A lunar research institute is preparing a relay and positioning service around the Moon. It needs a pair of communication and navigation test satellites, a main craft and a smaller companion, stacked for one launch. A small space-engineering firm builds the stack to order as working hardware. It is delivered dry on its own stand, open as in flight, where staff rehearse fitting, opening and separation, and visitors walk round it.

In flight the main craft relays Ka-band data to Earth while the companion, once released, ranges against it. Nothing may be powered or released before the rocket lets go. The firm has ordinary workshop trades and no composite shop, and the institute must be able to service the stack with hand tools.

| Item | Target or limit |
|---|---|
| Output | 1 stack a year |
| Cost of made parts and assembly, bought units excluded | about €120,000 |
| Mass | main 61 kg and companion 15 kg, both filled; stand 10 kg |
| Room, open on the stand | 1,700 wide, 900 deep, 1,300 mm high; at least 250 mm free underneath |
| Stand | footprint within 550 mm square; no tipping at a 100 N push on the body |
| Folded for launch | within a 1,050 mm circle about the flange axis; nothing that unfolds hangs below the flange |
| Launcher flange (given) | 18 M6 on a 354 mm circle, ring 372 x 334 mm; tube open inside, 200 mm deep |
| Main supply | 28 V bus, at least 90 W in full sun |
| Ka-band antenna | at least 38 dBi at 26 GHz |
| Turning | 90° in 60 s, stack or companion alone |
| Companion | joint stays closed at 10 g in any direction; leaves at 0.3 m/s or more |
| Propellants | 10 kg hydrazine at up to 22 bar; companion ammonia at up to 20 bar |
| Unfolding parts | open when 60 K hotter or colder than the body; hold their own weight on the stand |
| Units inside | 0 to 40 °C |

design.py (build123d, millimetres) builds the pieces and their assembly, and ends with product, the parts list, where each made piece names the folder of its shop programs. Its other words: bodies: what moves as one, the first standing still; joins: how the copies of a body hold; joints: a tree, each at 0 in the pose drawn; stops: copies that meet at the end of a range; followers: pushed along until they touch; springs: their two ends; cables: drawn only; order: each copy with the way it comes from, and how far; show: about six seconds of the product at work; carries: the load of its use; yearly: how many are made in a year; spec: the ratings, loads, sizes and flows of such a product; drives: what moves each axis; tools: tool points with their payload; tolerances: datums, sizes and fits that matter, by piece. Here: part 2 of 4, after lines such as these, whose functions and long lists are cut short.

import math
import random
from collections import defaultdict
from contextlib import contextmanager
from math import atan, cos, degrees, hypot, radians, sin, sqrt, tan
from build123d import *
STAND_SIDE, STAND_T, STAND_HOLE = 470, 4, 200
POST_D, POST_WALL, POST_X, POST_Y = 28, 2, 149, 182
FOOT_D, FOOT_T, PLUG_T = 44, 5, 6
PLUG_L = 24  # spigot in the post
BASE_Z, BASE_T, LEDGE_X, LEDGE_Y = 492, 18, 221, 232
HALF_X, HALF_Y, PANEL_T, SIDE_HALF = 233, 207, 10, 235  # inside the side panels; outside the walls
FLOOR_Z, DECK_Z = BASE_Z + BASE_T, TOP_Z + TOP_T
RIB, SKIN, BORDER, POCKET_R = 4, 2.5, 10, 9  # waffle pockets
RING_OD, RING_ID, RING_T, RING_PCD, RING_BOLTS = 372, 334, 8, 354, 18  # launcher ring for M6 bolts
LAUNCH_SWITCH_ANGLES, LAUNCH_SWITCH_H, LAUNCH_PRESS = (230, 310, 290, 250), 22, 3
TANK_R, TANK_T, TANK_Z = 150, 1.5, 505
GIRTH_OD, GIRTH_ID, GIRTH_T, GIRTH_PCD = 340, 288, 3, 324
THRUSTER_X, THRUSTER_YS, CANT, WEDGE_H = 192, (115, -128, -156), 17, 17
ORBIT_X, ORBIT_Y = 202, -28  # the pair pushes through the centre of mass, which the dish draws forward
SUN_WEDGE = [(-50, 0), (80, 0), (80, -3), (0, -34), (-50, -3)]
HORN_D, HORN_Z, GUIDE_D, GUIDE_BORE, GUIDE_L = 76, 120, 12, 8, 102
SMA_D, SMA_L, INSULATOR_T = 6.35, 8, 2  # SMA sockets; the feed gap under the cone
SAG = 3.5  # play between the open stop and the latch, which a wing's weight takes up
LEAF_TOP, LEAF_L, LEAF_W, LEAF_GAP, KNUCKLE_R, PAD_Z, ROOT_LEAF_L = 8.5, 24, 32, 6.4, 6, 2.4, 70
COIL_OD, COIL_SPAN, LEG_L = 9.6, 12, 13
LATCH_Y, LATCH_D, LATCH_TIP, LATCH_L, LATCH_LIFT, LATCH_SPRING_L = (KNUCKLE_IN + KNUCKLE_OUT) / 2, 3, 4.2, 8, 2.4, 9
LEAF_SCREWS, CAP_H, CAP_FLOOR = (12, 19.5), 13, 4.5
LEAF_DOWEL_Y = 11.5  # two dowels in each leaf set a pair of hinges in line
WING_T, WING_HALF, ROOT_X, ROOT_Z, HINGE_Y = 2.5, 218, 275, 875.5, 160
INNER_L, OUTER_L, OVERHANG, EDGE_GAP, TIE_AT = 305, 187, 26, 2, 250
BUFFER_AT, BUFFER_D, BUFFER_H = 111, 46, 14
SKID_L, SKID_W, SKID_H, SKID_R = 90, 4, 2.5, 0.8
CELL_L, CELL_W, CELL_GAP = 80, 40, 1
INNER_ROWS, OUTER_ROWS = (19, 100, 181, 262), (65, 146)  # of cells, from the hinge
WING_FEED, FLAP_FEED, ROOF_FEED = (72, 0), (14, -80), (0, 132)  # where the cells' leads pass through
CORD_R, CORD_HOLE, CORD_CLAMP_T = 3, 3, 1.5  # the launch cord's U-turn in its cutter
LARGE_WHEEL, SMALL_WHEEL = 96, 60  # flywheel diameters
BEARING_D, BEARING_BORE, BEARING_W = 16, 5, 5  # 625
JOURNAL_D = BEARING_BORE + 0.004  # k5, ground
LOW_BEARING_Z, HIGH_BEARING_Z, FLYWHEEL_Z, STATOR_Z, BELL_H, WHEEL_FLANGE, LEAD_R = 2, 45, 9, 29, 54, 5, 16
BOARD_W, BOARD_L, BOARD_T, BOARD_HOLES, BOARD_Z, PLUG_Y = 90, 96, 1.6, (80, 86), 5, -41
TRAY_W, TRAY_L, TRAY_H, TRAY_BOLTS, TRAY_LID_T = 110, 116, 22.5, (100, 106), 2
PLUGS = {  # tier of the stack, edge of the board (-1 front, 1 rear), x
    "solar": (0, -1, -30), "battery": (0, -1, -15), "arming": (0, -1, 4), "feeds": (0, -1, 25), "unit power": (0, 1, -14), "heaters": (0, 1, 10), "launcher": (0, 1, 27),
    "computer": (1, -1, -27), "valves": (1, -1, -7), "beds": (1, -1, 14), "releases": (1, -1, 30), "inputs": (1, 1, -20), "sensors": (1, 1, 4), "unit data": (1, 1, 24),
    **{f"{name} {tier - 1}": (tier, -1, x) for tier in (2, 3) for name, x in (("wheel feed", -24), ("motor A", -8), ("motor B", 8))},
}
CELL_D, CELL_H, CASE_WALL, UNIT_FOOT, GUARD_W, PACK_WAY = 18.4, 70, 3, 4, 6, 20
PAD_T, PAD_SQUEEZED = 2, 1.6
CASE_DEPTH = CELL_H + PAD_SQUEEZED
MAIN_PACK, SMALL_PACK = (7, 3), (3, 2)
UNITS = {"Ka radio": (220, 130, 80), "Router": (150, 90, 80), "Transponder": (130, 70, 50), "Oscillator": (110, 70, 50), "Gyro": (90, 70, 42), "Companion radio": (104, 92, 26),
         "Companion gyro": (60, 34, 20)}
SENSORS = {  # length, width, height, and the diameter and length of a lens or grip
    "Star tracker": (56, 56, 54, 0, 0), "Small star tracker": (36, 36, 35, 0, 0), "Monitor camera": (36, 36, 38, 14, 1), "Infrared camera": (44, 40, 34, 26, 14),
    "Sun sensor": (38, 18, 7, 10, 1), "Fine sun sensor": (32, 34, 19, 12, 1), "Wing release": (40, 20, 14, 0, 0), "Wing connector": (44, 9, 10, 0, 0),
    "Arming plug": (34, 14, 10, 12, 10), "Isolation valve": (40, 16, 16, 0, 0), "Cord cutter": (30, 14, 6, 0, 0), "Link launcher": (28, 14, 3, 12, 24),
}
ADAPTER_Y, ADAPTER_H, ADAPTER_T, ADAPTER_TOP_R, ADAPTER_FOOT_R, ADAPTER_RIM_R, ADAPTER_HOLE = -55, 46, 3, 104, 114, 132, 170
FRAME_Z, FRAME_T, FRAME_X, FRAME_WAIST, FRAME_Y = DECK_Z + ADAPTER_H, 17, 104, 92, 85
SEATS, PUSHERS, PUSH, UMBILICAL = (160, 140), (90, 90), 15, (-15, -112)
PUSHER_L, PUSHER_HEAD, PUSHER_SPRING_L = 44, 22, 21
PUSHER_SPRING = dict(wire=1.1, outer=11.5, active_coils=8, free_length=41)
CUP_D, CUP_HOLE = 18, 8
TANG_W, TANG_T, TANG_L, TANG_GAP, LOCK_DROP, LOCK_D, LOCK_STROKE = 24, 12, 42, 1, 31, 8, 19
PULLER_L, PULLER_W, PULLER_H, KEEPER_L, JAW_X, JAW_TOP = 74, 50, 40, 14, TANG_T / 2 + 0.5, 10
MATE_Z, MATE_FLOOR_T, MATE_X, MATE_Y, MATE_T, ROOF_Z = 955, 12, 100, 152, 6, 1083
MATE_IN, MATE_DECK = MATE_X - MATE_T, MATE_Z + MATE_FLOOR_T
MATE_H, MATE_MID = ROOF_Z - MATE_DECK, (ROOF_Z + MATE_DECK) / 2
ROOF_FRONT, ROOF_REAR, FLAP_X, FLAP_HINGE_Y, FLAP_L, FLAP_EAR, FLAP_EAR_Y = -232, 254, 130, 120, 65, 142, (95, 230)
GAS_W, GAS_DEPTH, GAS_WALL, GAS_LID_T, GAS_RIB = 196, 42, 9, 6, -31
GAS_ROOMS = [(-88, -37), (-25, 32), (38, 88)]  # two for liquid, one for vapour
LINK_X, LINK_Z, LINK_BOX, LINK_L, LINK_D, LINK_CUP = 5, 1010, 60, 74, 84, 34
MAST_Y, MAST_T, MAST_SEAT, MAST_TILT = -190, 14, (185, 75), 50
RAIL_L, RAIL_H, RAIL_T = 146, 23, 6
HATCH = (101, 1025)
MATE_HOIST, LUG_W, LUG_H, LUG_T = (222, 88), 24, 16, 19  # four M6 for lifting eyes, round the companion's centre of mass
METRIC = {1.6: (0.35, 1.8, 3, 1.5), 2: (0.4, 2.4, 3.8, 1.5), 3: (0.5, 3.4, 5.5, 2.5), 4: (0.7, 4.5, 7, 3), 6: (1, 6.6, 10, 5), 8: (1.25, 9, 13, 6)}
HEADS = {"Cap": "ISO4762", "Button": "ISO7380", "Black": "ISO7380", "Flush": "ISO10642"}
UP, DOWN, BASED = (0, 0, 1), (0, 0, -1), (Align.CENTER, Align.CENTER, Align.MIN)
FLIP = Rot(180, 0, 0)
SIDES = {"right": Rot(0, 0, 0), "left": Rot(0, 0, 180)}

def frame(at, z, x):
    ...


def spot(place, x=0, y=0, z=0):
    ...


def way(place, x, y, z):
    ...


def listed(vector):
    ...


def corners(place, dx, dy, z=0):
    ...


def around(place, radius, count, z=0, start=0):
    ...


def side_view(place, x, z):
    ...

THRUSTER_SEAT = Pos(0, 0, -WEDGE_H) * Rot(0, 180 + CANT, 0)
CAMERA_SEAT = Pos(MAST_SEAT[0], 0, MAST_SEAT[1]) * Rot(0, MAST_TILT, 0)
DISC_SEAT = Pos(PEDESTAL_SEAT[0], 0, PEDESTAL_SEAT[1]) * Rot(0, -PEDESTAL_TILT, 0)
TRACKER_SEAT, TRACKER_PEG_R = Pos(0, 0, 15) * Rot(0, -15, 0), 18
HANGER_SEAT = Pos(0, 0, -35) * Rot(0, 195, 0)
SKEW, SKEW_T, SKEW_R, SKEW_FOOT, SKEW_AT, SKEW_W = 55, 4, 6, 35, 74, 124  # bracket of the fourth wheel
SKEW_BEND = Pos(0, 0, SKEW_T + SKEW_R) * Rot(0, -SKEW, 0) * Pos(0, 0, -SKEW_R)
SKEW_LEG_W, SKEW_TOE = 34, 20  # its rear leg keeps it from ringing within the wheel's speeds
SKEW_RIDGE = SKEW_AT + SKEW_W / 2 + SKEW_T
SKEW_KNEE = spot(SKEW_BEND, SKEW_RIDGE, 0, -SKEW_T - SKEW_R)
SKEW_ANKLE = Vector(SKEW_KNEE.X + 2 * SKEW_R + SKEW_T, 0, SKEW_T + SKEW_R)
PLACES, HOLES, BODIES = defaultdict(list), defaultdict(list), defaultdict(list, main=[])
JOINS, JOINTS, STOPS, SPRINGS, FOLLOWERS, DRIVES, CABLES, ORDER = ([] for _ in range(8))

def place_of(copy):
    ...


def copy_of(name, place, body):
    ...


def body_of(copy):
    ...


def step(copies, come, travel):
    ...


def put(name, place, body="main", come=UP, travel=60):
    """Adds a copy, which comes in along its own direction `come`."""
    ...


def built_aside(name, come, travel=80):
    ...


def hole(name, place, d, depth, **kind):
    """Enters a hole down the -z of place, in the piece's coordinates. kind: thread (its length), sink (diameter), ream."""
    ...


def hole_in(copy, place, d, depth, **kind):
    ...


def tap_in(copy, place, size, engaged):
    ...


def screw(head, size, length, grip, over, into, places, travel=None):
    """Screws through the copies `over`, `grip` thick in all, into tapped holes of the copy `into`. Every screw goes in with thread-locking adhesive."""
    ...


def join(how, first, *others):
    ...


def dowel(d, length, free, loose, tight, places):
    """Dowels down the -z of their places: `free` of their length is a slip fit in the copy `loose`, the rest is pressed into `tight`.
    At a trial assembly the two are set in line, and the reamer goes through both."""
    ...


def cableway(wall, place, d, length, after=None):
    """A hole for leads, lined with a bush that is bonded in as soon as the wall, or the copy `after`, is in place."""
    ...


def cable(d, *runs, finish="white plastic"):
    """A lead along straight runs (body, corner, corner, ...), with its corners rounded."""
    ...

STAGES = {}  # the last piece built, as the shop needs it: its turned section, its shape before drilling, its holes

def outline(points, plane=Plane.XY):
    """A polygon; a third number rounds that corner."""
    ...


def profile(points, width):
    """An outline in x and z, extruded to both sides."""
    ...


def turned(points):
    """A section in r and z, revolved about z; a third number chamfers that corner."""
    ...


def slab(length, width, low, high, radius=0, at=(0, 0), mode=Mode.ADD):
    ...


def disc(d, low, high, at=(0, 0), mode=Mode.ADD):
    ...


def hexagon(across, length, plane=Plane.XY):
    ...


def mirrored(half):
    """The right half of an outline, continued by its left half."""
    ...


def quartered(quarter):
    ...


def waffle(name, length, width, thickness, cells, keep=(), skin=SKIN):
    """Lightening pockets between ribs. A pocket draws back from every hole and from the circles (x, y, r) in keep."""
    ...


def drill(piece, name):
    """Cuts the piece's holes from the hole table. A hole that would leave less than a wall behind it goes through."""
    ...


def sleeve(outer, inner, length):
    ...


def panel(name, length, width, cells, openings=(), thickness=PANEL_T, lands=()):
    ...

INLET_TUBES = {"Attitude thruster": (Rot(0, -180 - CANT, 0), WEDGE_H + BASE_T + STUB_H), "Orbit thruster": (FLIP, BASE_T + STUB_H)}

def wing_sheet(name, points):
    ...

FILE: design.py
def make_wing_buffer():
    """The stowed wing lies against the body on this dome."""
    with BuildPart() as piece:
        with BuildSketch(Plane.XZ) as section:
            add(outline([(0, 0), (BUFFER_D / 2, 0), (BUFFER_D / 2, 4), (7, BUFFER_H, 18), (0, BUFFER_H)]))
        revolve(axis=Axis.Z)
        STAGES["section"] = section.sketch
        drill(piece, "Wing buffer")
    return piece.part


def make_wing_skid():
    """While the wing opens, its tip slides down the blanket on this strip, which keeps the cells off it"""
    with BuildPart() as piece:
        with BuildSketch(Plane.YZ):
            RectangleRounded(SKID_W, SKID_H, SKID_R)
        extrude(amount=SKID_L / 2, both=True)
    return piece.part


def make_cord_clamp():
    """Both ends of the launch cord are drawn taut under it from outside, and pinched"""
    with BuildPart() as piece:
        slab(12, 24, 0, CORD_CLAMP_T, 2)
        drill(piece, "Cord clamp")
    return piece.part


def make_tie_rail():
    """The launch cord of a companion wing is laced through its windows, drawn taut and knotted from outside."""
    with BuildPart() as piece:
        slab(RAIL_L, RAIL_H, -RAIL_T / 2, RAIL_T / 2, 1)
        for x, length in ((-48, 24), (-24, 10), (0, 24), (24, 10), (48, 24)):
            slab(length, RAIL_H - 7, -RAIL_T, RAIL_T, 3.2, (x, 0), Mode.SUBTRACT)
        drill(piece, "Tie rail")
    return piece.part


def cell_string(along_x, along_y):
    with BuildPart() as piece:
        slab(along_x * (CELL_L + CELL_GAP) - CELL_GAP, along_y * (CELL_W + CELL_GAP) - CELL_GAP, 0, 0.2)
        with BuildSketch(Plane.XY.offset(0.2)):
            with GridLocations(CELL_L + CELL_GAP, CELL_W + CELL_GAP, along_x, along_y):
                Polygon(*mirrored([(CELL_L / 2, -CELL_W / 2), (CELL_L / 2, CELL_W / 2 - 9), (CELL_L / 2 - 9, CELL_W / 2)]), align=None)
        extrude(amount=0.3)
    return piece.part


# ---------------------------------------------------------------- reaction wheels

def wheel_base(name, size):
    rim, spigot, top = size / 2 + 13, size / 2 + 1.98, LOW_BEARING_Z + BEARING_W
    with BuildPart() as piece:
        turned([(6.5, 0), (rim, 0, 0.4), (rim, WHEEL_FLANGE), (spigot, WHEEL_FLANGE), (spigot, top, 0.5), (BEARING_D / 2, top, 0.4), (BEARING_D / 2, LOW_BEARING_Z), (6.5, LOW_BEARING_Z)])
        drill(piece, name)
    return piece.part


def wheel_bell(name, size):
    rim, room, roof, seat_end = size / 2 + 13, size / 2 + 2, STATOR_Z - 2, HIGH_BEARING_Z + BEARING_W + WAVE_WASHER_HIGH
    with BuildPart() as piece:
        outside = [(rim, WHEEL_FLANGE), (rim, 2 * WHEEL_FLANGE, 0.4), (room + 2.5, 2 * WHEEL_FLANGE), (room + 2.5, roof + 3, 1), (24, roof + 3), (24, BELL_H, 1), (0, BELL_H)]
        inside = [(0, seat_end + 1), (6.5, seat_end + 1), (6.5, seat_end), (BEARING_D / 2 + 0.012, seat_end), (BEARING_D / 2 + 0.012, HIGH_BEARING_Z - 1, 0.5), (19, HIGH_BEARING_Z - 1),
                  (19, STATOR_Z + 8), (20.025, STATOR_Z + 8), (20.025, roof, 0.5), (room, roof), (room, WHEEL_FLANGE, 0.6)]
        turned(outside + inside)
        drill(piece, name)
    return piece.part


def flywheel(name, size):
    with BuildPart() as piece:
        turned([(6, 0), (size / 2, 0, 0.5), (size / 2, 16, 0.5), (size / 2 - 9, 16, 0.5), (size / 2 - 9, 6), (6, 6, 0.6)])
        drill(piece, name)
    return piece.part


def make_large_wheel_base():
    return wheel_base("Large wheel base", LARGE_WHEEL)


def make_small_wheel_base():
    return wheel_base("Small wheel base", SMALL_WHEEL)


def make_large_wheel_bell():
    return wheel_bell("Large wheel bell", LARGE_WHEEL)


def make_small_wheel_bell():
    return wheel_bell("Small wheel bell", SMALL_WHEEL)


def make_large_flywheel():
    return flywheel("Large flywheel", LARGE_WHEEL)


def make_small_flywheel():
    return flywheel("Small flywheel", SMALL_WHEEL)


def make_wheel_shaft():
    """Journals for the 625 bearings, a pilot 0.01 loose in the flywheel, the flange that this is screwed to, and a seat 0.03 loose for the bonded rotor."""
    journal, low, collar, rotor = JOURNAL_D / 2, LOW_BEARING_Z + BEARING_W, FLYWHEEL_Z + 6, STATOR_Z - 2
    with BuildPart() as piece:
        turned([(0, LOW_BEARING_Z), (journal, LOW_BEARING_Z, 0.3), (journal, low), (3.75, low), (3.75, FLYWHEEL_Z), (5.995, FLYWHEEL_Z, 0.4), (5.995, collar),
                (14, collar), (14, collar + 8), (10, collar + 8), (10, rotor),
                (8.485, rotor), (8.485, rotor + 12, 0.5), (3.75, rotor + 12), (3.75, HIGH_BEARING_Z), (journal, HIGH_BEARING_Z), (journal, HIGH_BEARING_Z + BEARING_W, 0.3), (0, HIGH_BEARING_Z + BEARING_W)])
        drill(piece, "Wheel shaft")
    return piece.part


def make_wheel_stator():
    with BuildPart() as piece:
        turned([(12.75, 0), (14, 0), (14, -3.6, 1), (18.5, -3.6, 1), (18.5, 0), (20, 0), (20, 8), (18.5, 8), (18.5, 11.6, 1), (14, 11.6, 1), (14, 8), (12.75, 8)])
        with PolarLocations(12.75, 12):
            Box(2.4, 1.2, 8, align=BASED, mode=Mode.SUBTRACT)  # slot mouths
    return piece.part


def make_hall_board():
    with BuildPart() as piece:
        turned([(13.2, 11.6), (18.2, 11.6), (18.2, 12.8), (13.2, 12.8)])
        with Locations((0, 0, 8.2)), PolarLocations(13.4, 3, -17, 51):
            Box(1, 2.8, 4, align=BASED)
    return piece.part


def make_wheel_rotor():
    with BuildPart() as piece:
        turned([(8.5, -2), (12.35, -2), (12.35, 10), (8.5, 10)])
        with PolarLocations(12.35, 14):
            Box(4.2, 0.5, 24, mode=Mode.SUBTRACT)  # between the magnets
    return piece.part


def make_bearing_outer():
    with BuildPart() as piece:
        turned([(4.55, 0), (BEARING_D / 2, 0, 0.3), (BEARING_D / 2, BEARING_W, 0.3), (4.55, BEARING_W)])
    return piece.part


def make_bearing_inner():
    with BuildPart() as piece:
        turned([(BEARING_BORE / 2, 0, 0.3), (4.25, 0), (4.25, BEARING_W), (BEARING_BORE / 2, BEARING_W, 0.3)])
    return piece.part


def make_skew_bracket():
    with BuildPart() as piece:
        slab(SKEW_FOOT, SKEW_W, 0, SKEW_T, at=(-SKEW_FOOT / 2, 0))
        revolve(piece.faces().sort_by(Axis.X)[-1], Axis((0, 0, SKEW_T + SKEW_R), (0, -1, 0)), SKEW)
        with BuildSketch(Plane(SKEW_BEND)):
            Rectangle(SKEW_AT, SKEW_W, align=(Align.MIN, Align.CENTER))
            with Locations((SKEW_AT, 0)):
                Circle(SKEW_W / 2)
            Rectangle(SKEW_RIDGE, SKEW_LEG_W, align=(Align.MIN, Align.CENTER))
        extrude(amount=-SKEW_T)
        with Locations((SKEW_KNEE + SKEW_ANKLE) / 2):
            leg = Box(SKEW_T, SKEW_LEG_W, SKEW_KNEE.Z - SKEW_ANKLE.Z)
        revolve(leg.faces().sort_by(Axis.Z)[-1], Axis(SKEW_KNEE, (0, -1, 0)), 90 + SKEW)
        revolve(leg.faces().sort_by(Axis.Z)[0], Axis(SKEW_ANKLE, (0, -1, 0)), 90)
        slab(SKEW_TOE, SKEW_LEG_W, 0, SKEW_T, at=(SKEW_ANKLE.X + SKEW_TOE / 2, 0))
        drill(piece, "Skew bracket")
    return piece.part


# ---------------------------------------------------------------- electronics

def make_board_tray():
    with BuildPart() as piece:
        slab(TRAY_W, TRAY_L, 0, TRAY_H, 4)
        slab(BOARD_W + 5, BOARD_L + 5, BOARD_Z, TRAY_H, 5.5, mode=Mode.SUBTRACT)
        under_board = quartered([(BOARD_W / 2, BOARD_L / 2 - 10, 5.2), (BOARD_W / 2 - 10, BOARD_L / 2 - 10, 3), (BOARD_W / 2 - 10, BOARD_L / 2, 5.2)])
        extrude(outline(under_board, Plane.XY.offset(2)), BOARD_Z, dir=UP, mode=Mode.SUBTRACT)
        for s in (-1, 1):
            slab(BOARD_W - 18, 20, BOARD_Z, TRAY_H, at=(0, s * TRAY_L / 2), mode=Mode.SUBTRACT)  # windows for the plugs
        drill(piece, "Board tray")
    return piece.part


def make_tray_lid():
    with BuildPart() as piece:
        slab(TRAY_W, TRAY_L, 0, TRAY_LID_T, 4)
        drill(piece, "Tray lid")
    return piece.part


def bare_board():
    with BuildPart() as piece:
        with BuildSketch():
            Rectangle(BOARD_W, BOARD_L)
            with GridLocations(*BOARD_HOLES, 2, 2):
                Circle(1.6, mode=Mode.SUBTRACT)
        extrude(amount=BOARD_T)
    return piece.part


def make_power_board():
    return bare_board()


def make_control_board():
    return bare_board()


def make_wheel_board():
    return bare_board()


def cable_bush(d, length):
    return sleeve(d - 0.1, d - 0.9, length)


def make_foil_heater():
    with BuildPart() as piece:
        slab(18, 30, 0, 0.3, 2)
        slab(8, 12, 0.3, 4, 1)  # thermostat
    return piece.part


def pack_size(cells):
    return cells[0] * CELL_D, cells[1] * CELL_D + GUARD_W


def battery_pack(cells):
    with BuildPart() as piece:
        with Locations((0, -GUARD_W / 2)), GridLocations(CELL_D, CELL_D, *cells):
            Cylinder(CELL_D / 2 - 0.1, CELL_H, align=BASED)
        for low in (0, CELL_H - 4):
            slab(*pack_size(cells), low, low + 4, 9)  # cell holders over the welded straps
        slab(36, 3, 4, CELL_H - 4, at=(0, cells[1] * CELL_D / 2))  # protection board
    return piece.part


def battery_pad(cells):
    with BuildPart() as piece:
        slab(*(size - 4 for size in pack_size(cells)), 0, PAD_T, 7)
    return piece.part


def battery_case(name, cells):
    length, width = (round(size) + 1 for size in pack_size(cells))
    with BuildPart() as piece:
        slab(length + 30, width + 2 * CASE_WALL, 0, UNIT_FOOT, 4)
        slab(length + 2 * CASE_WALL, width + 2 * CASE_WALL, 0, CASE_DEPTH + CASE_WALL, 12)
        slab(length, width, 0, CASE_DEPTH, 9, mode=Mode.SUBTRACT)
        drill(piece, name)
    return piece.part


def make_main_battery_case():
    return battery_case("Main battery case", MAIN_PACK)


def make_companion_battery_case():
    return battery_case("Companion battery case", SMALL_PACK)


def boxed_unit(name):
    """A bought unit: case on a foot plate, ribbed lid, keyed micro-D socket on top."""
    length, width, height = UNITS[name]
    with BuildPart() as piece:
        slab(length, width, 0, UNIT_FOOT, 3)
        slab(length - 24, width, UNIT_FOOT, height - 2, 3)
        for k in (-2, -1, 1, 2):
            slab(length - 34, 3, height - 2, height, at=(0, k * width / 5))
        extrude(outline(mirrored([(9, -4, 1.5), (11, 4, 1.5)]), Plane.XY.offset(height - 2)), 6, dir=UP)
        drill(piece, name)
    return piece.part


def sensor(name):
    length, width, height, lens, lens_length = SENSORS[name]
    with BuildPart() as piece:
        slab(length, width, 0, height, 2)
        if lens:
            disc(lens, height, height + lens_length)
        drill(piece, name)
    return piece.part


def star_tracker():
    """Its foot has a hole for one dowel and a slot for the other."""
    head = sensor("Star tracker")
    with BuildPart() as piece:
        add(head)
        with BuildSketch(), Locations((-TRACKER_PEG_R, 0)):
            SlotOverall(5, 3.02)
        extrude(amount=5, mode=Mode.SUBTRACT)
    return piece.part


def cord_cutter(name):
    """A new cord, pushed into one mouth from outside, passes the blade and comes back out of the other."""
    length, width, height, _, _ = SENSORS[name]
    with BuildPart() as piece:
        slab(length, width, 0, height, 2)
        Torus(CORD_R, CORD_HOLE / 2, rotation=(90, 0, -90), mode=Mode.SUBTRACT)
        drill(piece, name)
    return piece.part


def stud_unit(d, length, nozzle=False):
    """A valve or sensor that screws into an M6 port."""
    tip = [(d / 2, length - 14, 1), (2, length - 14), (2, length - 8), (3.5, length), (3, length), (0, length - 7)] if nozzle else [(d / 2, length, 1), (0, length)]
    with BuildPart() as piece:
        turned([(0, -6), (3, -6, 0.5), (3, 0), (d / 2, 0), *tip])
        for s in (-1, 1):
            slab(2, d, 8, 13, at=(s * d / 2, 0), mode=Mode.SUBTRACT)  # spanner flats
    return piece.part


# ---------------------------------------------------------------- outer sensors

def make_sun_wedge():
    with BuildPart() as piece:
        profile(SUN_WEDGE, 18)
        drill(piece, "Sun wedge")
    return piece.part


def make_tracker_wedge():
    with BuildPart() as piece:
        low, high = side_view(TRACKER_SEAT, -28, 0), side_view(TRACKER_SEAT, 28, 0)
        profile([(low[0], 0), (high[0], 0), high, low], 56)
        drill(piece, "Tracker wedge")
    return piece.part


def make_tracker_baffle():
    with BuildPart() as piece:
        turned([(12, 0), (26, 0), (33, 24), (33, 82), (38, 82), (38, 90, 1), (30, 90, 0.5), (30, 24), (24, 4), (12, 4)])
        drill(piece, "Tracker baffle")
    return piece.part


def make_reflector_cell():
    with BuildPart() as piece:
        turned([(10, 0), (36, 0, 0.5), (36, 4), (24, 4), (24, 26, 0.5), (20.05, 26, 0.5), (20.05, 3), (10, 3)])
        drill(piece, "Reflector cell")
    return piece.part


def make_corner_cube():
    with BuildPart() as piece:
        turned([(0, 0), (20, 0, 7), (20, 21, 0.5), (0, 21)])
    return piece.part


def make_deck_mast():
    with BuildPart() as piece:
        outrigger = [(208, 0), (208, 34, 6), (260, 76, 6), (282, 76), (282, 86), (256, 86), (205, 48, 3.2)]
        profile([*outrigger, side_view(CAMERA_SEAT, 20, 0), side_view(CAMERA_SEAT, -22, 0), (160, 87), (140, 62), (140, 44), (152, 34, 6), (152, 0)], MAST_T)
        drill(piece, "Deck mast")
    return piece.part


def make_mast_arm():
    with BuildPart() as piece:
        slab(72, 20, 0, 6, 2, (26, 0))
        slab(44, 12, 3, 6, 3.2, (36, 0), Mode.SUBTRACT)
        drill(piece, "Mast arm")
    return piece.part


def make_antenna_feedthrough():
    """The socket's centre pin ends in the M4 stud, which the insulating collar parts from the M8 shell."""
    with BuildPart() as piece:
        turned([(0, -10 - SMA_L), (SMA_D / 2, -10 - SMA_L), (SMA_D / 2, -10), (4, -10, 0.5), (4, 0), (2, 0), (2, INSULATOR_T + 6, 0.4), (0, INSULATOR_T + 6)])
        hexagon(12, INSULATOR_T)
    return piece.part


def make_cone_antenna():
    """A thick quarter-wave monopole for the S band."""
    with BuildPart() as piece:
        turned([(0, 0), (10, 0), (15, 8), (15, 14), (2, 38), (0, 38)])
        drill(piece, "Cone antenna")
    return piece.part


# ---------------------------------------------------------------- separation

def adapter_line(offset):
    """The adapter's inside, or what lies `offset` outside it: r and z, from the top face toward the flange."""
    shift = offset * tan(atan((ADAPTER_H - ADAPTER_T) / (ADAPTER_FOOT_R - ADAPTER_TOP_R)) / 2)
    top, foot = ADAPTER_T - offset, ADAPTER_H - offset
    return [(ADAPTER_HOLE / 2, top), (ADAPTER_TOP_R + shift, top, 4 + offset), (ADAPTER_FOOT_R + shift, foot, 6 - offset), (ADAPTER_RIM_R, foot)]


def make_adapter():
    with BuildPart() as piece:
        STAGES["section"] = outline(adapter_line(0) + adapter_line(ADAPTER_T)[::-1], Plane.XZ)
        revolve(STAGES["section"], Axis.Z)
        drill(piece, "Adapter")
    return piece.part


def make_separation_frame():
    for turn in SIDES.values():
        for y in (-72, -58, 58, 72):  # lightening bores in the corner blocks
            hole("Separation frame", turn * Pos(FRAME_X, y, FRAME_T / 2) * Rot(0, 90, 0), 9, 10)
    with BuildPart() as piece:
        extrude(outline(quartered([(FRAME_WAIST, 45, 6.5), (FRAME_X, 45, 2), (FRAME_X, FRAME_Y, 2), (55, FRAME_Y, 1), (50, FRAME_Y - 5, 6.5)])), FRAME_T, dir=UP)
        for x, y, length, width in ((-52, 4, 48, 44), (0, 48, 50, 44)):
            slab(length, width, 0, FRAME_T, POCKET_R, (x, y), Mode.SUBTRACT)
        slab(TANG_T + 4, TANG_W + 6, 0, FRAME_T, 3.2, mode=Mode.SUBTRACT)
        drill(piece, "Separation frame")
    return piece.part


def make_seat_cone():
    """Only its flank bears: the cup's mouth lies 1 above the cone's foot."""
    mouth, r = MATE_Z - FRAME_Z - FRAME_T, CUP_D / 2
    with BuildPart() as piece:
        turned([(0, -10), (3.97, -10, 0.5), (3.97, 0), (r + 1, 0), (r + 1, mouth - 1), (r - 4, mouth + 4), (0, mouth + 4)])
    return piece.part


def make_pusher_housing():
    with BuildPart() as piece:
        turned([(4.05, 2 - PUSHER_L), (7.8, 2 - PUSHER_L, 0.5), (7.8, -11), (7.97, -10), (7.97, 0), (11, 0), (11, 2), (6.25, 2, 0.4), (6.25, 5 - PUSHER_L), (4.05, 5 - PUSHER_L)])
    return piece.part


def make_pusher():
    end = -(PUSHER_L + 2 + PUSH)
    with BuildPart() as piece:
        turned([(0, end), (4, end, 0.4), (4, -PUSHER_HEAD), (6.2, -PUSHER_HEAD, 0.3), (6.2, 0, 1), (0, 0)])
        drill(piece, "Pusher")
    return piece.part


def make_pusher_spring():
    return sleeve(PUSHER_SPRING["outer"], PUSHER_SPRING["outer"] - 2 * PUSHER_SPRING["wire"], PUSHER_SPRING_L)


def make_release_tang():
    """The tension screw draws it up against the pin, which clamps the cups on the cones; it never reaches the floor."""
    hole("Release tang", Pos(0, -TANG_T / 2, 0.05 - LOCK_DROP) * Rot(90, 0, 0), LOCK_D + 0.1, TANG_T, ream=True)
    with BuildPart() as piece:
        profile(mirrored([(TANG_W / 2, -TANG_GAP), (TANG_W / 2, -TANG_L, 8)]), TANG_T)
        drill(piece, "Release tang")
    return piece.part


def make_pin_keeper():
    """Carries the pin's tip, so that the pin is in double shear."""
    hole("Pin keeper", Pos(-JAW_X, 0) * Rot(0, 90, 0), LOCK_D + 0.1, KEEPER_L, ream=True)
    with BuildPart() as piece:
        slab(KEEPER_L, 30, -JAW_TOP, JAW_TOP, at=(-JAW_X - KEEPER_L / 2, 0))
        drill(piece, "Pin keeper")
    return piece.part


def make_pin_puller():
    with BuildPart() as piece:
        slab(PULLER_L, PULLER_W, JAW_TOP - PULLER_H, JAW_TOP, 2, (JAW_X + PULLER_L / 2, 0))
        with Locations(Rot(0, 90, 0)):
            Cylinder(LOCK_D / 2 + 0.03, 30 + LOCK_STROKE, align=BASED, mode=Mode.SUBTRACT)
        drill(piece, "Pin puller")
    return piece.part


def make_release_pin():
    with BuildPart() as piece:
        turned([(0, -12), (LOCK_D / 2, -12, 0.6), (LOCK_D / 2, 30), (0, 30)])
    return piece.part


def umbilical_half(name, length, nose):
    """The socket's contacts float by 0.5, so that it takes no side load."""
    with BuildPart() as piece:
        slab(16, 32, 0, 2, 3)
        disc(13, -length, 6)
        disc(9 if nose > 0 else 10, -length - max(nose, 0), -length - min(nose, 0), mode=Mode.ADD if nose > 0 else Mode.SUBTRACT)
        drill(piece, name)
    return piece.part


# ---------------------------------------------------------------- companion

def make_companion_floor():
    with BuildPart() as piece:
        slab(2 * MATE_IN, 2 * MATE_Y + GAS_DEPTH, 0, MATE_FLOOR_T, at=(0, -GAS_DEPTH / 2))
        pads = [(0, ADAPTER_Y, 95), (58, 10, 30)]  # solid between the seats, for the preload, and under the battery
        waffle("Companion floor", 2 * MATE_IN, 2 * MATE_Y, MATE_FLOOR_T, (3, 5), keep=pads)
        drill(piece, "Companion floor")
    return piece.part


def make_companion_left_wall():
    vents, hatch = [(55, -5, 60), (35, -7, 50)], (HATCH[0], HATCH[1] - (MATE_Z + ROOF_Z) / 2)
    with BuildPart() as piece:
        slab(2 * MATE_Y, ROOF_Z - MATE_Z, 0, MATE_T)
        for x, y, length in vents:
            slab(4, length, 0, MATE_T, 1.9, (x, y), Mode.SUBTRACT)
        slab(52, 60, 0, MATE_T, POCKET_R, hatch, Mode.SUBTRACT)
        waffle("Companion left wall", 2 * MATE_Y, ROOF_Z - MATE_Z, MATE_T, (5, 2), keep=[(*hatch, 42), *((x, y + k * 10, 7) for x, y, _ in vents for k in range(-3, 4))], skin=2)
        drill(piece, "Companion left wall")
    return piece.part


def make_companion_right_wall():
    return panel("Companion right wall", 2 * MATE_Y, ROOF_Z - MATE_Z, (5, 2), thickness=MATE_T)


def make_companion_rear_wall():
    return panel("Companion rear wall", 2 * MATE_IN, MATE_H, (3, 2), thickness=MATE_T)


def make_companion_roof():
    return wing_sheet("Companion roof", mirrored([(FLAP_X - EDGE_GAP, ROOF_FRONT, 3), (FLAP_X - EDGE_GAP, ROOF_REAR, 3)]))


def make_access_cover():
    with BuildPart() as piece:
        slab(78, 86, 0, 1.5, 3)
        drill(piece, "Access cover")
    return piece.part


def make_lifting_lug():
    """Stands on the outside of a side wall, under the roof's edge. The eye is screwed in through the roof."""
    with BuildPart() as piece:
        slab(LUG_W, LUG_H, 0, LUG_T, 2)
        drill(piece, "Lifting lug")
    return piece.part


def make_ammonia_tank():
    with BuildPart() as piece:
        slab(GAS_W, MATE_H, 0, GAS_DEPTH, 12)
        for left, right in GAS_ROOMS:
            slab(right - left, MATE_H - 22, 0, GAS_DEPTH - GAS_WALL, POCKET_R, ((left + right) / 2, 0), Mode.SUBTRACT)
        slab(30, 20, 0, 8, at=(GAS_RIB, 16), mode=Mode.SUBTRACT)  # channel between the liquid rooms
        drill(piece, "Ammonia tank")
    return piece.part


def make_ammonia_lid():
    with BuildPart() as piece:
        slab(GAS_W, MATE_H, 0, GAS_LID_T, 12)
        drill(piece, "Ammonia lid")
    return piece.part


def make_valve_cover():
    with BuildPart() as piece:
        slab(88, 28, 0, 20, 13)
        slab(60, 22, 0, 18, 6.5, mode=Mode.SUBTRACT)
        drill(piece, "Valve cover")
    return piece.part


def make_link_base():
    with BuildPart() as piece:
        slab(LINK_BOX, LINK_BOX + 22, 0, 4, 4)
        slab(LINK_BOX, LINK_BOX, 4, LINK_L, 14)
        slab(LINK_BOX - 12, LINK_BOX - 12, 0, LINK_L - 14, POCKET_R, mode=Mode.SUBTRACT)
        drill(piece, "Link base")
    return piece.part


def make_link_cup():
    r = LINK_D / 2
    with BuildPart() as piece:
        turned([(6, 0), (r - 8, 0), (r, 8), (r, LINK_CUP, 0.6), (r - 4, LINK_CUP, 0.6), (r - 6, 14), (r - 14, 6), (6, 6, 0.6)])
        drill(piece, "Link cup")
    return piece.part


def make_link_probe():
    """An open round waveguide, cut off below 22 GHz, for the Ka band; the cup is its choke."""
    with BuildPart() as piece:
        turned([(GUIDE_BORE / 2, 0), (5.97, 0, 0.4), (5.97, 6), (16, 6), (16, 26, 1.5), (8, 26), (8, 40, 1), (GUIDE_BORE / 2, 40)])
    return piece.part


def make_link_amplifier():
    with BuildPart() as piece:
        extrude(outline([(-34, -10), (34, -10), (34, 26), (18, 26), (18, 10), (-34, 10)]), 10, dir=UP)
        drill(piece, "Link amplifier")
    return piece.part


def make_antenna_shelf():
    with BuildPart() as piece:
        profile([(-14, 0), (108, 0), (108, -7), (84, -7, 8.5), (72, -20), (4, -20), (-14, -7)], 30)
        slab(122, 17, 0, WING_T, at=(47, -6.5))  # flush with the roof
        drill(piece, "Antenna shelf")
    return piece.part


def make_antenna_pedestal():
    low, high = side_view(DISC_SEAT, -40, 0), side_view(DISC_SEAT, 26, 0)
    with BuildPart() as piece:
        profile([(low[0], 0), (high[0] + 8, 0), (high[0] + 8, high[1], 3), high, low], 60)
        drill(piece, "Antenna pedestal")
    return piece.part


def make_ground_disc():
    with BuildPart() as piece:
        turned([(4.05, 0), (38, 0, 0.5), (38, 5, 1), (20, 5), (12, 24), (4.05, 24, 0.5)])
        drill(piece, "Ground disc")
    return piece.part


def make_crossed_dipole():
    """Four swept arms on a slotted stem, which is their balun."""
    arm = [(3, 22), (14, 20, 10), (25, 8), (28, 10), (17, 25, 12), (3, 28)]
    with BuildPart() as piece:
        disc(7.8, -10, 0)
        disc(10, 0, 4)
        disc(7, 4, 40)
        for plane in (Plane.XZ, Plane.YZ):
            extrude(outline(mirrored([(x, 46 - z, *r) for x, z, *r in arm]), plane), 2, both=True)
        with Locations(*(Pos(0, 0, 8) * Rot(0, 0, angle) for angle in (45, 135))):
            Box(10, 0.8, 28, align=BASED, mode=Mode.SUBTRACT)
    return piece.part


def make_tracker_hanger():
    with BuildPart() as piece:
        profile([(-20, 0), (26, 0), (26, -6), (12, -22, 6.5), side_view(HANGER_SEAT, -16, 0), side_view(HANGER_SEAT, 16, 0)], 24)
        drill(piece, "Tracker hanger")
    return piece.part


def make_small_baffle():
    with BuildPart() as piece:
        turned([(4, 0), (13, 0, 0.5), (13, 6), (19, 40), (19, 50, 0.4), (17.5, 50), (17.5, 40), (11, 6), (11, 3), (4, 3)])
        drill(piece, "Small baffle")
    return piece.part


def make_aft_antenna():
    with BuildPart() as piece:
        slab(22, 26, 0, 19, 2)
        with Locations(Pos(0, -13, 11) * Rot(90, 0, 0)):
            Cone(6.5, 10.5, 24, align=BASED)
        drill(piece, "Aft antenna")
    return piece.part


def make_coax_elbow():
    with BuildPart() as piece:
        disc(6.03, -5, 0)
        slab(7, 7, 0, 10, 1)
        with Locations(Pos(0, 0, 6.5) * Rot(0, 90, 0)):
            Cylinder(3, 16, align=BASED)
    return piece.part


# ---------------------------------------------------------------- catalogue units

SUB_MICROSWITCH_L = 19.8  # case length
SUB_MICROSWITCH_H = 10.2  # case height
SUB_MICROSWITCH_T = 6.4  # case thickness
SUB_MICROSWITCH_BELOW = 2.9  # mounting holes above the case's foot
SUB_MICROSWITCH_PITCH = 9.5  # between the mounting holes
SUB_MICROSWITCH_HOLE = 2.35  # mounting hole
SUB_MICROSWITCH_PX = -2.5  # plunger from the middle, along x
SUB_MICROSWITCH_PD = 2  # plunger diameter
SUB_MICROSWITCH_TX = [-8, 0.8, 8]  # terminals along x
SUB_MICROSWITCH_TERM_W = 3.2  # terminal width
SUB_MICROSWITCH_TERM_L = 6.4  # terminal length
SUB_MICROSWITCH_TERM_T = 0.5  # terminal thickness
SUB_MICROSWITCH_EYE = 1.6  # hole in the terminal, 0 for none
SUB_MICROSWITCH_FREE = 8.9  # actuator's top at rest, above the holes


def make_sub_microswitch_case():
    top = SUB_MICROSWITCH_H - SUB_MICROSWITCH_BELOW
    with BuildPart() as case:
        with Locations((0, top - SUB_MICROSWITCH_H / 2, SUB_MICROSWITCH_T / 2)):
            Box(SUB_MICROSWITCH_L, SUB_MICROSWITCH_H, SUB_MICROSWITCH_T)
        chamfer(case.edges().filter_by(Axis.Z), 0.4)
        with Locations((-SUB_MICROSWITCH_PITCH / 2, 0, SUB_MICROSWITCH_T / 2), (SUB_MICROSWITCH_PITCH / 2, 0, SUB_MICROSWITCH_T / 2)):
            Cylinder(SUB_MICROSWITCH_HOLE / 2, SUB_MICROSWITCH_T, mode=Mode.SUBTRACT)
        with Locations(Location((SUB_MICROSWITCH_PX, top - 1, SUB_MICROSWITCH_T / 2), (90, 0, 0))):
            Cylinder(SUB_MICROSWITCH_PD / 2 + 0.05, 2.4, mode=Mode.SUBTRACT)  # the plunger's guide
        with BuildSketch(Plane.XY.offset(SUB_MICROSWITCH_T - 1.2)):
            with Locations((0, top - SUB_MICROSWITCH_H / 2)):
                Rectangle(SUB_MICROSWITCH_L, SUB_MICROSWITCH_H)
                Rectangle(SUB_MICROSWITCH_L - 0.4, SUB_MICROSWITCH_H - 0.4, mode=Mode.SUBTRACT)
        extrude(amount=0.15, mode=Mode.SUBTRACT)  # joint of case and cover
    return case.part


def make_sub_microswitch_plunger():
    foot = SUB_MICROSWITCH_H - SUB_MICROSWITCH_BELOW - 1.2
    with BuildPart() as plunger:
        with Locations(Location((SUB_MICROSWITCH_PX, (SUB_MICROSWITCH_FREE + foot) / 2, SUB_MICROSWITCH_T / 2), (90, 0, 0))):
            Cylinder(SUB_MICROSWITCH_PD / 2, SUB_MICROSWITCH_FREE - foot)
        fillet(plunger.edges().group_by(Axis.Y)[-1], SUB_MICROSWITCH_PD / 5)
    return plunger.part


def make_sub_microswitch_terminals():
    with BuildPart() as tabs:
        with Locations(*[(x, -SUB_MICROSWITCH_BELOW - SUB_MICROSWITCH_TERM_L / 2, SUB_MICROSWITCH_T / 2) for x in SUB_MICROSWITCH_TX]):
            Box(SUB_MICROSWITCH_TERM_T, SUB_MICROSWITCH_TERM_L, SUB_MICROSWITCH_TERM_W)
        if SUB_MICROSWITCH_EYE:
            with Locations(*[Location((x, -SUB_MICROSWITCH_BELOW - SUB_MICROSWITCH_TERM_L + 2.2, SUB_MICROSWITCH_T / 2), (0, 90, 0)) for x in SUB_MICROSWITCH_TX]):
                Cylinder(SUB_MICROSWITCH_EYE / 2, 2, mode=Mode.SUBTRACT)
    return tabs.part


WAVE_WASHER_OD = 15.6  # outer diameter
WAVE_WASHER_ID = 12.8  # inner diameter
WAVE_WASHER_T = 0.2  # sheet thickness
WAVE_WASHER_HIGH = 0.9  # working height, as drawn


def wave_washer_helper(radius):
    turns = [math.radians(10 * i) for i in range(36)]
    wave = (WAVE_WASHER_HIGH - WAVE_WASHER_T) / 2
    return Edge.make_spline([(radius * math.cos(a), radius * math.sin(a), wave + wave * math.cos(3 * a)) for a in turns], periodic=True)


def make_wave_washer_washer():
    with BuildPart() as washer:
        sheet = Face.make_surface_from_curves(wave_washer_helper(WAVE_WASHER_ID / 2), wave_washer_helper(WAVE_WASHER_OD / 2))  # the waved underside
        extrude(sheet, amount=WAVE_WASHER_T, dir=(0, 0, 1))
    return washer.part

# ---------------------------------------------------------------- screws

def make_screw(head, size, length):
    _, _, cap_d, key = METRIC[size]
    r = size / 2
    crown = {"ISO4762": [(r, 0), (cap_d / 2, 0), (cap_d / 2, size, size / 10), (0, size)],
             "ISO7380": [(r, 0), (0.95 * size, 0), (0.95 * size, 0.1 * size), (0.75 * size, 0.37 * size), (0.42 * size, 0.55 * size), (0, 0.55 * size)],
             "ISO10642": [(r, -0.62 * size), (1.12 * size, 0), (0, 0)]}[HEADS[head]]
    with BuildPart() as piece:
        turned([(0, -length), (r, -length, size / 10), *crown])
        with BuildSketch(Plane.XY.offset(crown[-1][1])):
            RegularPolygon((key if head == "Cap" else key - 0.5) / 2, 6, major_radius=False)
        extrude(amount=-0.4 * size, mode=Mode.SUBTRACT)
    return piece.part


def make_nut():
    with BuildPart() as piece:
        hexagon(5.5, 2.4)
        disc(3, 0, 2.4, mode=Mode.SUBTRACT)
    return piece.part


# ================================================================ sub-assemblies

def bolt_unit(name, place, host, length=12):
    unit = put(name, place, body_of(host))
    screw("Cap", 4, length, UNIT_FOOT, [unit], host, corners(place, UNITS[name][0] - 12, UNITS[name][1] - 12, UNIT_FOOT))
    return unit


def bolt_sensor(name, place, host, height, length, spread, **way_in):
    unit = put(name, place, body_of(host), **way_in)
    screw("Cap", 3, length, height, [unit], host, around(place, spread / 2, 2, height))
    return unit


def reaction_wheel(name, kind, place, host, length=16):
    """A frameless motor drives the flywheel directly, between two preloaded bearings. Returns where its lead leaves."""
    size, torque, rpm = {"Large": (LARGE_WHEEL, 0.025, 5000), "Small": (SMALL_WHEEL, 0.01, 2200)}[kind]
    body, bolt_r, axis = body_of(host), size / 2 + 8.6, way(place, *UP)
    with built_aside(name, axis):
        bell = put(f"{kind} wheel bell", place, body)
        put("Wave washer", place * Pos(0, 0, HIGH_BEARING_Z + BEARING_W), body, DOWN)
        stator, halls = (copy_of(part, place * Pos(0, 0, STATOR_Z), body) for part in ("Wheel stator", "Hall board"))
        step([stator, halls], -axis, 60)
        with built_aside(f"{name} rotor", -axis):
            shaft = put("Wheel shaft", place, name)
            mass = put(f"{kind} flywheel", place * Pos(0, 0, FLYWHEEL_Z), name, DOWN)
            screw("Flush", 3, 10, 6, [mass], shaft, around(place * Pos(0, 0, FLYWHEEL_Z) * FLIP, 10.5, 3))
            rotor = put("Wheel rotor", place * Pos(0, 0, STATOR_Z), name)
            for z, side in ((LOW_BEARING_Z, -1), (HIGH_BEARING_Z, 1)):
                inner = copy_of("Bearing inner", place * Pos(0, 0, z), name)
                outer = copy_of("Bearing outer", place * Pos(0, 0, z), body)
                step([inner, outer], axis * side, 30)
                join("press", shaft, inner)
        base = put(f"{kind} wheel base", place, body, DOWN)
        screw("Cap", 3, 8, WHEEL_FLANGE, [bell], base, around(place, bolt_r, 3, 2 * WHEEL_FLANGE))
    screw("Cap", 4, length, 2 * WHEEL_FLANGE, [bell, base], host, around(place, bolt_r, 3, 2 * WHEEL_FLANGE, 60), 200)
    cableway(bell, place * Pos(LEAD_R, 0, BELL_H), 4, BELL_H - HIGH_BEARING_Z + 1)
    join("glue", bell, stator, outer)  # the upper bearing is bonded under its preload
    join("glue", shaft, rotor)
    JOINTS.append({"name": name, "type": "hinge", "on": body, "moves": name, "at": listed(spot(place, z=STATOR_Z)), "axis": listed(axis)})
    DRIVES.append({"joint": name, "by": [stator, rotor], "rated": torque, "peak": 2 * torque, "speed": rpm * 6})
    return [spot(place, LEAD_R, 0, BELL_H + 11), spot(place, LEAD_R, 0, STATOR_Z + 13)]


def avionics(place, host):
    """Four trays, a board in each, under one lid."""
    body, trays = body_of(host), []
    for tier, name in enumerate(("Power board", "Control board", "Wheel board", "Wheel board")):
        seat = place * Pos(0, 0, tier * TRAY_H)
        with built_aside(f"{body} tray {tier + 1}", UP):
            trays.append(put("Board tray", seat, body))
            put(name, seat * Pos(0, 0, BOARD_Z), body)
            screw("Cap", 3, 6, BOARD_T, [], trays[-1], corners(seat, *BOARD_HOLES, BOARD_Z + BOARD_T))
    lid = put("Tray lid", place * Pos(0, 0, 4 * TRAY_H), body)
    screw("Cap", 4, 100, 4 * TRAY_H + TRAY_LID_T, [lid, *trays], host, corners(place, *TRAY_BOLTS, 4 * TRAY_H + TRAY_LID_T))


def battery(name, cells, place, host, heater):
    """The case presses the pack onto a thermal pad; four screws free it. The pack's plug, 16 x 5, passes the way in its roof."""
    join("glue", host, put(f"{name} battery pad", place, body_of(host)))  # by its self-adhesive side
    put(f"{name} battery", place * Pos(0, 0, PAD_SQUEEZED), body_of(host))
    case = put(f"{name} battery case", place, body_of(host), travel=80)
    screw("Cap", 4, 12, UNIT_FOOT, [case], host, corners(place, round(cells[0] * CELL_D) + 19, round(cells[1] * CELL_D) - 8, UNIT_FOOT))
    cableway(case, place * Pos(0, 0, CASE_DEPTH + CASE_WALL), PACK_WAY, CASE_WALL)
    join("glue", case, put(heater, place * Pos(20, 0, CASE_DEPTH + CASE_WALL), body_of(host)))


def hinge(name, line, fixed, moving, tongue_name, spring_name):
    """A sprung, self-latching hinge. Returns its clevis, tongue and latch bolt."""
    sagged, outward, latch = line * Rot(0, SAG, 0), way(line, 1, 0, 0), f"{name} latch"
    bore = line * Pos(0, LATCH_Y, 0) * Rot(0, 90, 0)
    with built_aside(f"{name} hinge", way(sagged, *DOWN)):
        clevis = put("Hinge clevis", line * Rot(0, 0, 180), fixed)
        spring = put("Latch spring", bore * Pos(0, 0, -LATCH_TIP - LATCH_L - LATCH_SPRING_L), fixed)
        bolt = put("Latch bolt", bore * Pos(0, 0, -LATCH_TIP), latch)
        screw("Cap", 1.6, 16, LEAF_L - LATCH_TIP - LATCH_L, [], bolt, [bore * Pos(0, 0, -LEAF_L) * FLIP])  # its head draws the bolt
        coil = copy_of(spring_name, line, fixed)
        step([coil, copy_of("Spring arbor", line * Rot(90, 0, 0), fixed)], outward, 40)
        blade = put(tongue_name, sagged, moving, (1, 0, 0))
        join("press", clevis, put("Hinge pin", line * Pos(0, LEAF_W / 2, 0) * Rot(90, 0, 0), fixed))
    leg = COIL_OD / 2 - 0.55
    SPRINGS.append({"copy": coil, "from": [fixed, listed(spot(line, -LEG_L, -COIL_SPAN / 2, leg))], "to": [moving, listed(spot(sagged, LEG_L, COIL_SPAN / 2, leg))]})
    SPRINGS.append({"copy": spring, "from": [fixed, listed(place_of(spring).position)], "to": [latch, listed(spot(place_of(spring), z=LATCH_SPRING_L))]})
    JOINTS.append({"name": latch, "type": "slide", "on": fixed, "moves": latch, "at": listed(spot(bore, z=-LATCH_L)), "axis": listed(-outward), "range": [0, LATCH_LIFT]})
    STOPS.extend([{"joint": latch, "at": 0, "between": [BODIES[latch][1], clevis]}, {"joint": latch, "at": LATCH_LIFT, "between": [bolt, clevis]}])
    return clevis, blade, bolt


def hinge_line(name, line, spread, fixed, moving, travel, tongue_name, spring_name):
    pair = [hinge(f"{name} {k + 1}", line * Pos(0, y, 0), fixed, moving, tongue_name, spring_name) for k, y in enumerate((-spread, spread))]
    clevis, blade, bolt = pair[0]
    JOINTS.append({"name": name, "type": "hinge", "on": fixed, "moves": moving, "at": listed(line.position), "axis": listed(way(line, 0, 1, 0)),
                   "range": [-SAG, travel - SAG], "after": {f"{name} {k} latch": LATCH_LIFT for k in (1, 2)}, "holds_by": [bolt, blade]})
    STOPS.extend({"joint": name, "at": at - SAG, "between": [blade, clevis]} for at in (0, travel) if at == 0 or tongue_name != "Root tongue")
    return [clevis for clevis, _, _ in pair], [blade for _, blade, _ in pair]


def dowel_leaves(leaves, sheet, thickness=WING_T):
    for copy in leaves:
        dowel(2.5, 6 if thickness == WING_T else 8, thickness, sheet, copy, around(place_of(copy) * Pos(LEAF_SCREWS[1], 0), LEAF_DOWEL_Y, 2, LEAF_TOP + thickness, 90))


def screw_leaves(leaves, sheet, thickness=WING_T, length=8):
    dowel_leaves(leaves, sheet, thickness)
    for copy in leaves:
        screw("Button", 3, length, thickness, [sheet], copy, [place_of(copy) * Pos(x, 0, LEAF_TOP + thickness) for x in LEAF_SCREWS])


def cap_leaves(leaves, sheet):
    dowel_leaves(leaves, sheet)
    for copy in leaves:
        seat = place_of(copy) * Pos(0, 0, LEAF_TOP + WING_T)
        cap = put("Hinge cap", seat, body_of(sheet))
        screw("Cap", 3, 12, CAP_FLOOR + WING_T, [cap, sheet], copy, [seat * Pos(x, 0, CAP_FLOOR) for x in LEAF_SCREWS])


def lay_cells(name, sheet, places):
    strings = [copy_of(name, place_of(sheet) * Pos(0, 0, WING_T) * place, body_of(sheet)) for place in places]
    step(strings, way(place_of(sheet), *UP), 30)
    join("glue", sheet, *strings)


def wire_cells(sheet, *ribbons):
    """Flat two-core ribbons on the sheet's top, along the strings' tabs."""
    for points in ribbons:
        cable(0.4, (body_of(sheet), *(spot(place_of(sheet), x, y, WING_T + 0.25) for x, y in points)), finish="#c8841e plastic")


def feed_through(sheet, x, y):
    """Returns the last two corners of a lead that comes up through the sheet."""
    cableway(sheet, place_of(sheet) * Pos(x, y, WING_T), 4, WING_T)
    return [spot(place_of(sheet), x, y, z) for z in (-6, WING_T)]


def cord_ways(copy, place, depth):
    for mouth in around(place, CORD_R, 2):
        hole_in(copy, mouth, CORD_HOLE, depth)


def main_wing(side):
    """Four circuits of 0.5 A, 14 cells in series: one on each half of the inner panel, one on the outer panel, and one of the nine at the root and five outer ones."""
    root = SIDES[side] * Pos(ROOT_X, 0, ROOT_Z)
    knee = root * Rot(0, SAG, 0) * Pos(INNER_L, 0, 0)
    near, far = (line * Rot(0, SAG, 0) * Pos(0, 0, LEAF_TOP) for line in (root, knee))
    inside, outside = f"{side} inner panel", f"{side} outer panel"
    with built_aside(f"{side} wing", way(root, 1, 0, 0)):
        inner = put("Inner panel", near, inside)
        lay_cells("Five cell string", inner, [Pos(INNER_ROWS[0], 0), *(Pos(x, y) for x in INNER_ROWS[1:3] for y in (-108, 108))])
        lay_cells("Solar cell", inner, [Pos(x, s * y) for x, y in ((INNER_ROWS[0], 123), (INNER_ROWS[0], 197), (INNER_ROWS[3], 197)) for s in (-1, 1)])
        lay_cells("Three cell string", inner, [Pos(INNER_ROWS[3], y) for y in (-80, 80)])
        place = near * Pos(TIE_AT + 10, 0, WING_T)
        screw("Button", 3, 6, CORD_CLAMP_T, [put("Cord clamp", place, inside)], inner, around(place, 7, 2, CORD_CLAMP_T, 90))
        roots, arms = hinge_line(f"{side} root", root, HINGE_Y, "main", inside, 91, "Root tongue", "Root spring")  # until the buffer lies on the blanket
        screw_leaves(arms, inner)
        for arm in arms:
            screw("Button", 3, 12, WING_T, [inner], arm, corners(place_of(arm) * Pos(ROOT_LEAF_L - 26, 0), 22, 20, LEAF_TOP + WING_T))
        forks, blades = hinge_line(f"{side} panel", knee, HINGE_Y, inside, outside, 180, "Hinge tongue", "Panel spring")
        cap_leaves(forks, inner)
        outer = put("Outer panel", far, outside)
        cap_leaves(blades, outer)
        lay_cells("Four cell string", outer, [Pos(x, y) for x in OUTER_ROWS for y in (-131, 131)])
        lay_cells("Solar cell", outer, [Pos(45, -26), Pos(45, 26), Pos(162, 0) * Rot(0, 0, 90)])
        join("glue", outer, put("Wing skid", far * Pos(OUTER_L - SKID_W / 2, 0, WING_T + SKID_H / 2) * Rot(0, 0, 90), outside))  # epoxy
        buffer = put("Wing buffer", far * Pos(BUFFER_AT, 0, WING_T), outside)
        screw("Cap", 3, 10, WING_T, [outer], buffer, around(far * Pos(BUFFER_AT, 0) * FLIP, 8, 4))
    screw_leaves(roots, top_deck, DECK_Z - ROOT_Z - LEAF_TOP, 10)
    hole_in(inner, near * Pos(TIE_AT, 0, WING_T), 4, WING_T)  # for the launch cord
    hole_in(outer, far * Pos(INNER_L - TIE_AT, 0, WING_T), 4, WING_T)
    # Each lead lies along the hinge's axis for a stretch, so that it twists and isn't drawn.
    cable(2, ("main", spot(root, -22, 0, 3), spot(root, 0, 0, 0), spot(root, 0, 40, 0)), (inside, spot(root, 0, 90, 0), spot(near, 22, 90, -1.3), *feed_through(inner, *WING_FEED)))
    cable(2, (inside, spot(near, 19, 88, -2), spot(near, INNER_L - 30, 90, -1.3), spot(knee, 0, 90, 0), spot(knee, 0, 40, 0)),
          (outside, spot(knee, 0, -60, 0), spot(far, 22, -60, -1.3), *feed_through(outer, *WING_FEED)))
    wire_cells(inner, [WING_FEED, (INNER_ROWS[0] + CELL_L / 2, 0)])
    for s in (-1, 1):
        wire_cells(inner, [WING_FEED, (80, s * 5.7), (222, s * 5.7), (240, s * 18.7)], [(59.5, s * 143), (59.5, s * 177)], [(230, s * 141), (230, s * 177)])
        wire_cells(outer, [WING_FEED, (86, s * 5), (86, s * 49.2), (162, s * 49.2), (162, s * 40)])


def companion_wing(side, s):
    """Six cells in series."""
    line = SIDES[side] * Pos(FLAP_X, 0, ROOF_Z - LEAF_TOP)
    under, body = line * Rot(0, SAG, 0) * Pos(0, 0, LEAF_TOP), f"companion {side} wing"
    sensor_at, feed_at, fork = (FLAP_L - 13, s * (ROOF_FRONT + 10)), (FLAP_FEED[0], s * FLAP_FEED[1]), spot(under, 44, s * FLAP_FEED[1], -1)
    with built_aside(body, way(line, 1, 0, 0)):
        wing = put(f"Companion {side} wing", under, body)
        lay_cells("Three cell string", wing, [Pos(FLAP_EAR - 46, s * 162)])
        lay_cells("Solar cell", wing, [Pos(x, s * y) * Rot(0, 0, 90) for x, y in ((44, -150), (44, -10), (31, 185))])
        rail = put("Tie rail", under * frame((FLAP_L - RAIL_T + 1, -10 * s, -RAIL_H / 2), (1, 0, 0), (0, 1, 0)), body, (0, -1, 0))
        screw("Button", 3, 8, WING_T, [wing], rail, [under * Pos(FLAP_L - RAIL_T + 1, -10 * s + y, WING_T) for y in (-67, 67)])
        eye = under * Pos(*sensor_at)
        screw("Button", 3, 8, WING_T, [wing], put("Fine sun sensor", eye * Pos(0, 0, WING_T), body), around(eye * FLIP, 7, 2))
        forks, blades = hinge_line(f"companion {side}", line, FLAP_HINGE_Y, "companion", body, 90, "Stop tongue", "Panel spring")
        screw_leaves(blades, wing)
    screw_leaves(forks, roof)
    cableway(mate_walls[side], line * Pos(MATE_X - FLAP_X, -60 * s, -4) * Rot(0, 90, 0), 5, MATE_T)
    for name, shift, end in (("sensors", 0.8, sensor_at), ("solar", -0.8, feed_at)):
        y = (shift - 60) * s
        inboard = [*plug(MATE_STACK, name, line.position.Z - 4), spot(line, -60, y, -4), spot(line, -22, y, -4), spot(line, -shift, y, 0), spot(line, -shift, -20 * s, 0)]
        cable(1.5, ("companion", *inboard), (body, spot(line, -shift, 30 * s, 0), *(spot(under, x, (30 + shift) * s, -1) for x in (22, 44 + shift)), fork, *feed_through(wing, *end)))
    ribbons = [FLAP_FEED, (23.7, -110), (23.7, -150)], [FLAP_FEED, (23.7, -50), (23.7, 32), (31, 60), (31, 145)], [(51, 185), (56, 185)]
    wire_cells(wing, *([(x, s * y) for x, y in ribbon] for ribbon in ribbons))


def plug(stack, name, level):
    """From a board's plug out of its tray's window, and up to the harness level."""
    tier, edge, x = PLUGS[name]
    reach = TRAY_L / 2 + (32 if edge < 0 else 12) - 5 * tier
    start, out = (spot(stack, x, edge * y, tier * TRAY_H + BOARD_Z + BOARD_T + 2.5) for y in (6 - PLUG_Y, reach))
    return [start, out, (out.X, out.Y, level)]


def harness(d, body, start, *rest):
    """On from the harness level, across to above the next corner."""
    cable(d, (body, *start, (*tuple(rest[0])[:2], start[-1][2]), *rest))


def socket_of(unit, out=0):
    return spot(place_of(unit), z=UNITS[unit.rpartition("-")[0]][2] + 4 + out)


# ================================================================ the stack, in its order of assembly

POSTS = corners(Pos(), 2 * POST_X, 2 * POST_Y)
plate = put("Stand plate", Pos())
for place in POSTS:  # TIG welded
    foot = put("Post foot", place * Pos(0, 0, STAND_T))
    post = put("Post", place * Pos(0, 0, STAND_T + FOOT_T))
    join("weld", foot, plate, post)

UNDER, TANK = Pos(0, 0, BASE_Z), Pos(0, 0, TANK_Z)
LAUNCH_SWITCHES = [Rot(0, 0, angle) * Pos(RING_PCD / 2, 0, FLOOR_Z) for angle in LAUNCH_SWITCH_ANGLES]
LINE_ENDS = []
with built_aside("base", UP):
    deck = put("Base deck", UNDER)
    ring = put("Launcher ring", UNDER * FLIP)
    screw("Flush", 4, 16, RING_T, [ring], deck, around(UNDER * FLIP, RING_PCD / 2, 6, RING_T, 30))
    for place in around(UNDER * FLIP, RING_PCD / 2, RING_BOLTS):
        hole_in(ring, place * Pos(0, 0, RING_T), METRIC[6][1], RING_T)
        tap_in(deck, place, 6, BASE_T)
    for place in POSTS:
        put("Post plug", place * Pos(0, 0, BASE_Z - PLUG_T), come=DOWN)
        screw("Cap", 8, 45, PLUG_T + PLUG_L, [], deck, [place * Pos(0, 0, BASE_Z - PLUG_T - PLUG_L) * FLIP])
    for s, turn in zip((1, -1), SIDES.values()):
        for y in THRUSTER_YS:
            place = UNDER * Pos(s * THRUSTER_X, y) * turn
            wedge = put("Thruster wedge", place, come=DOWN)
            screw("Cap", 3, 25, BASE_T, [deck], wedge, [place * Pos(k * 8, -k * 8, BASE_T) for k in (-1, 1)])
            bolt_sensor("Attitude thruster", place * THRUSTER_SEAT, wedge, 3, 8, 33, come=way(INLET_TUBES["Attitude thruster"][0], *DOWN), travel=80)
            hole_in(wedge, place, 8, WEDGE_H)
            cableway(deck, place * Pos(0, 0, BASE_T), 8, BASE_T)
            LINE_ENDS.append(spot(place, z=-WEDGE_H))
        place = UNDER * Pos(s * ORBIT_X, ORBIT_Y)
        bolt_sensor("Orbit thruster", place * FLIP * Rot(0, 0, 90), deck, 3, 10, 42)
        cableway(deck, place * Pos(0, 0, BASE_T), 8, BASE_T)
        LINE_ENDS.append(place.position)
    place = UNDER * frame((9 - HALF_X, 145, 0), UP, (0, 1, 0))
    wedge = put("Sun wedge", place, come=DOWN)
    screw("Cap", 3, 25, BASE_T, [deck], wedge, [place * Pos(x, 0, BASE_T) for x in (10, 40)])
    slope = Vector(SUN_WEDGE[4][0] - SUN_WEDGE[3][0], 0, SUN_WEDGE[4][1] - SUN_WEDGE[3][1])
    SUN_SEAT = place * frame(Vector(0, 0, SUN_WEDGE[3][1]) + slope * 0.4, (-slope.Z, 0, slope.X), slope)
    bolt_sensor("Sun sensor", SUN_SEAT, wedge, 7, 12, 28)
    place = Pos(SUN_SEAT.position.X, SUN_SEAT.position.Y, FLOOR_Z)
    hole_in(wedge, place, 5, FLOOR_Z - SUN_SEAT.position.Z)
    cableway(deck, place, 5, BASE_T)
for k, place in enumerate(POSTS):  # with these four out, the stack lifts off its stand
    screw("Cap", 4, 8, POST_WALL + 0.2, [f"Post-{k + 1}"], f"Post plug-{k + 1}", [place * frame((0, POST_D / 2, BASE_Z - PLUG_T - PLUG_L / 2), (0, 1, 0), (1, 0, 0))], POST_Y)

DOMES = (TANK, TANK * Pos(0, 0, GIRTH_T) * FLIP)
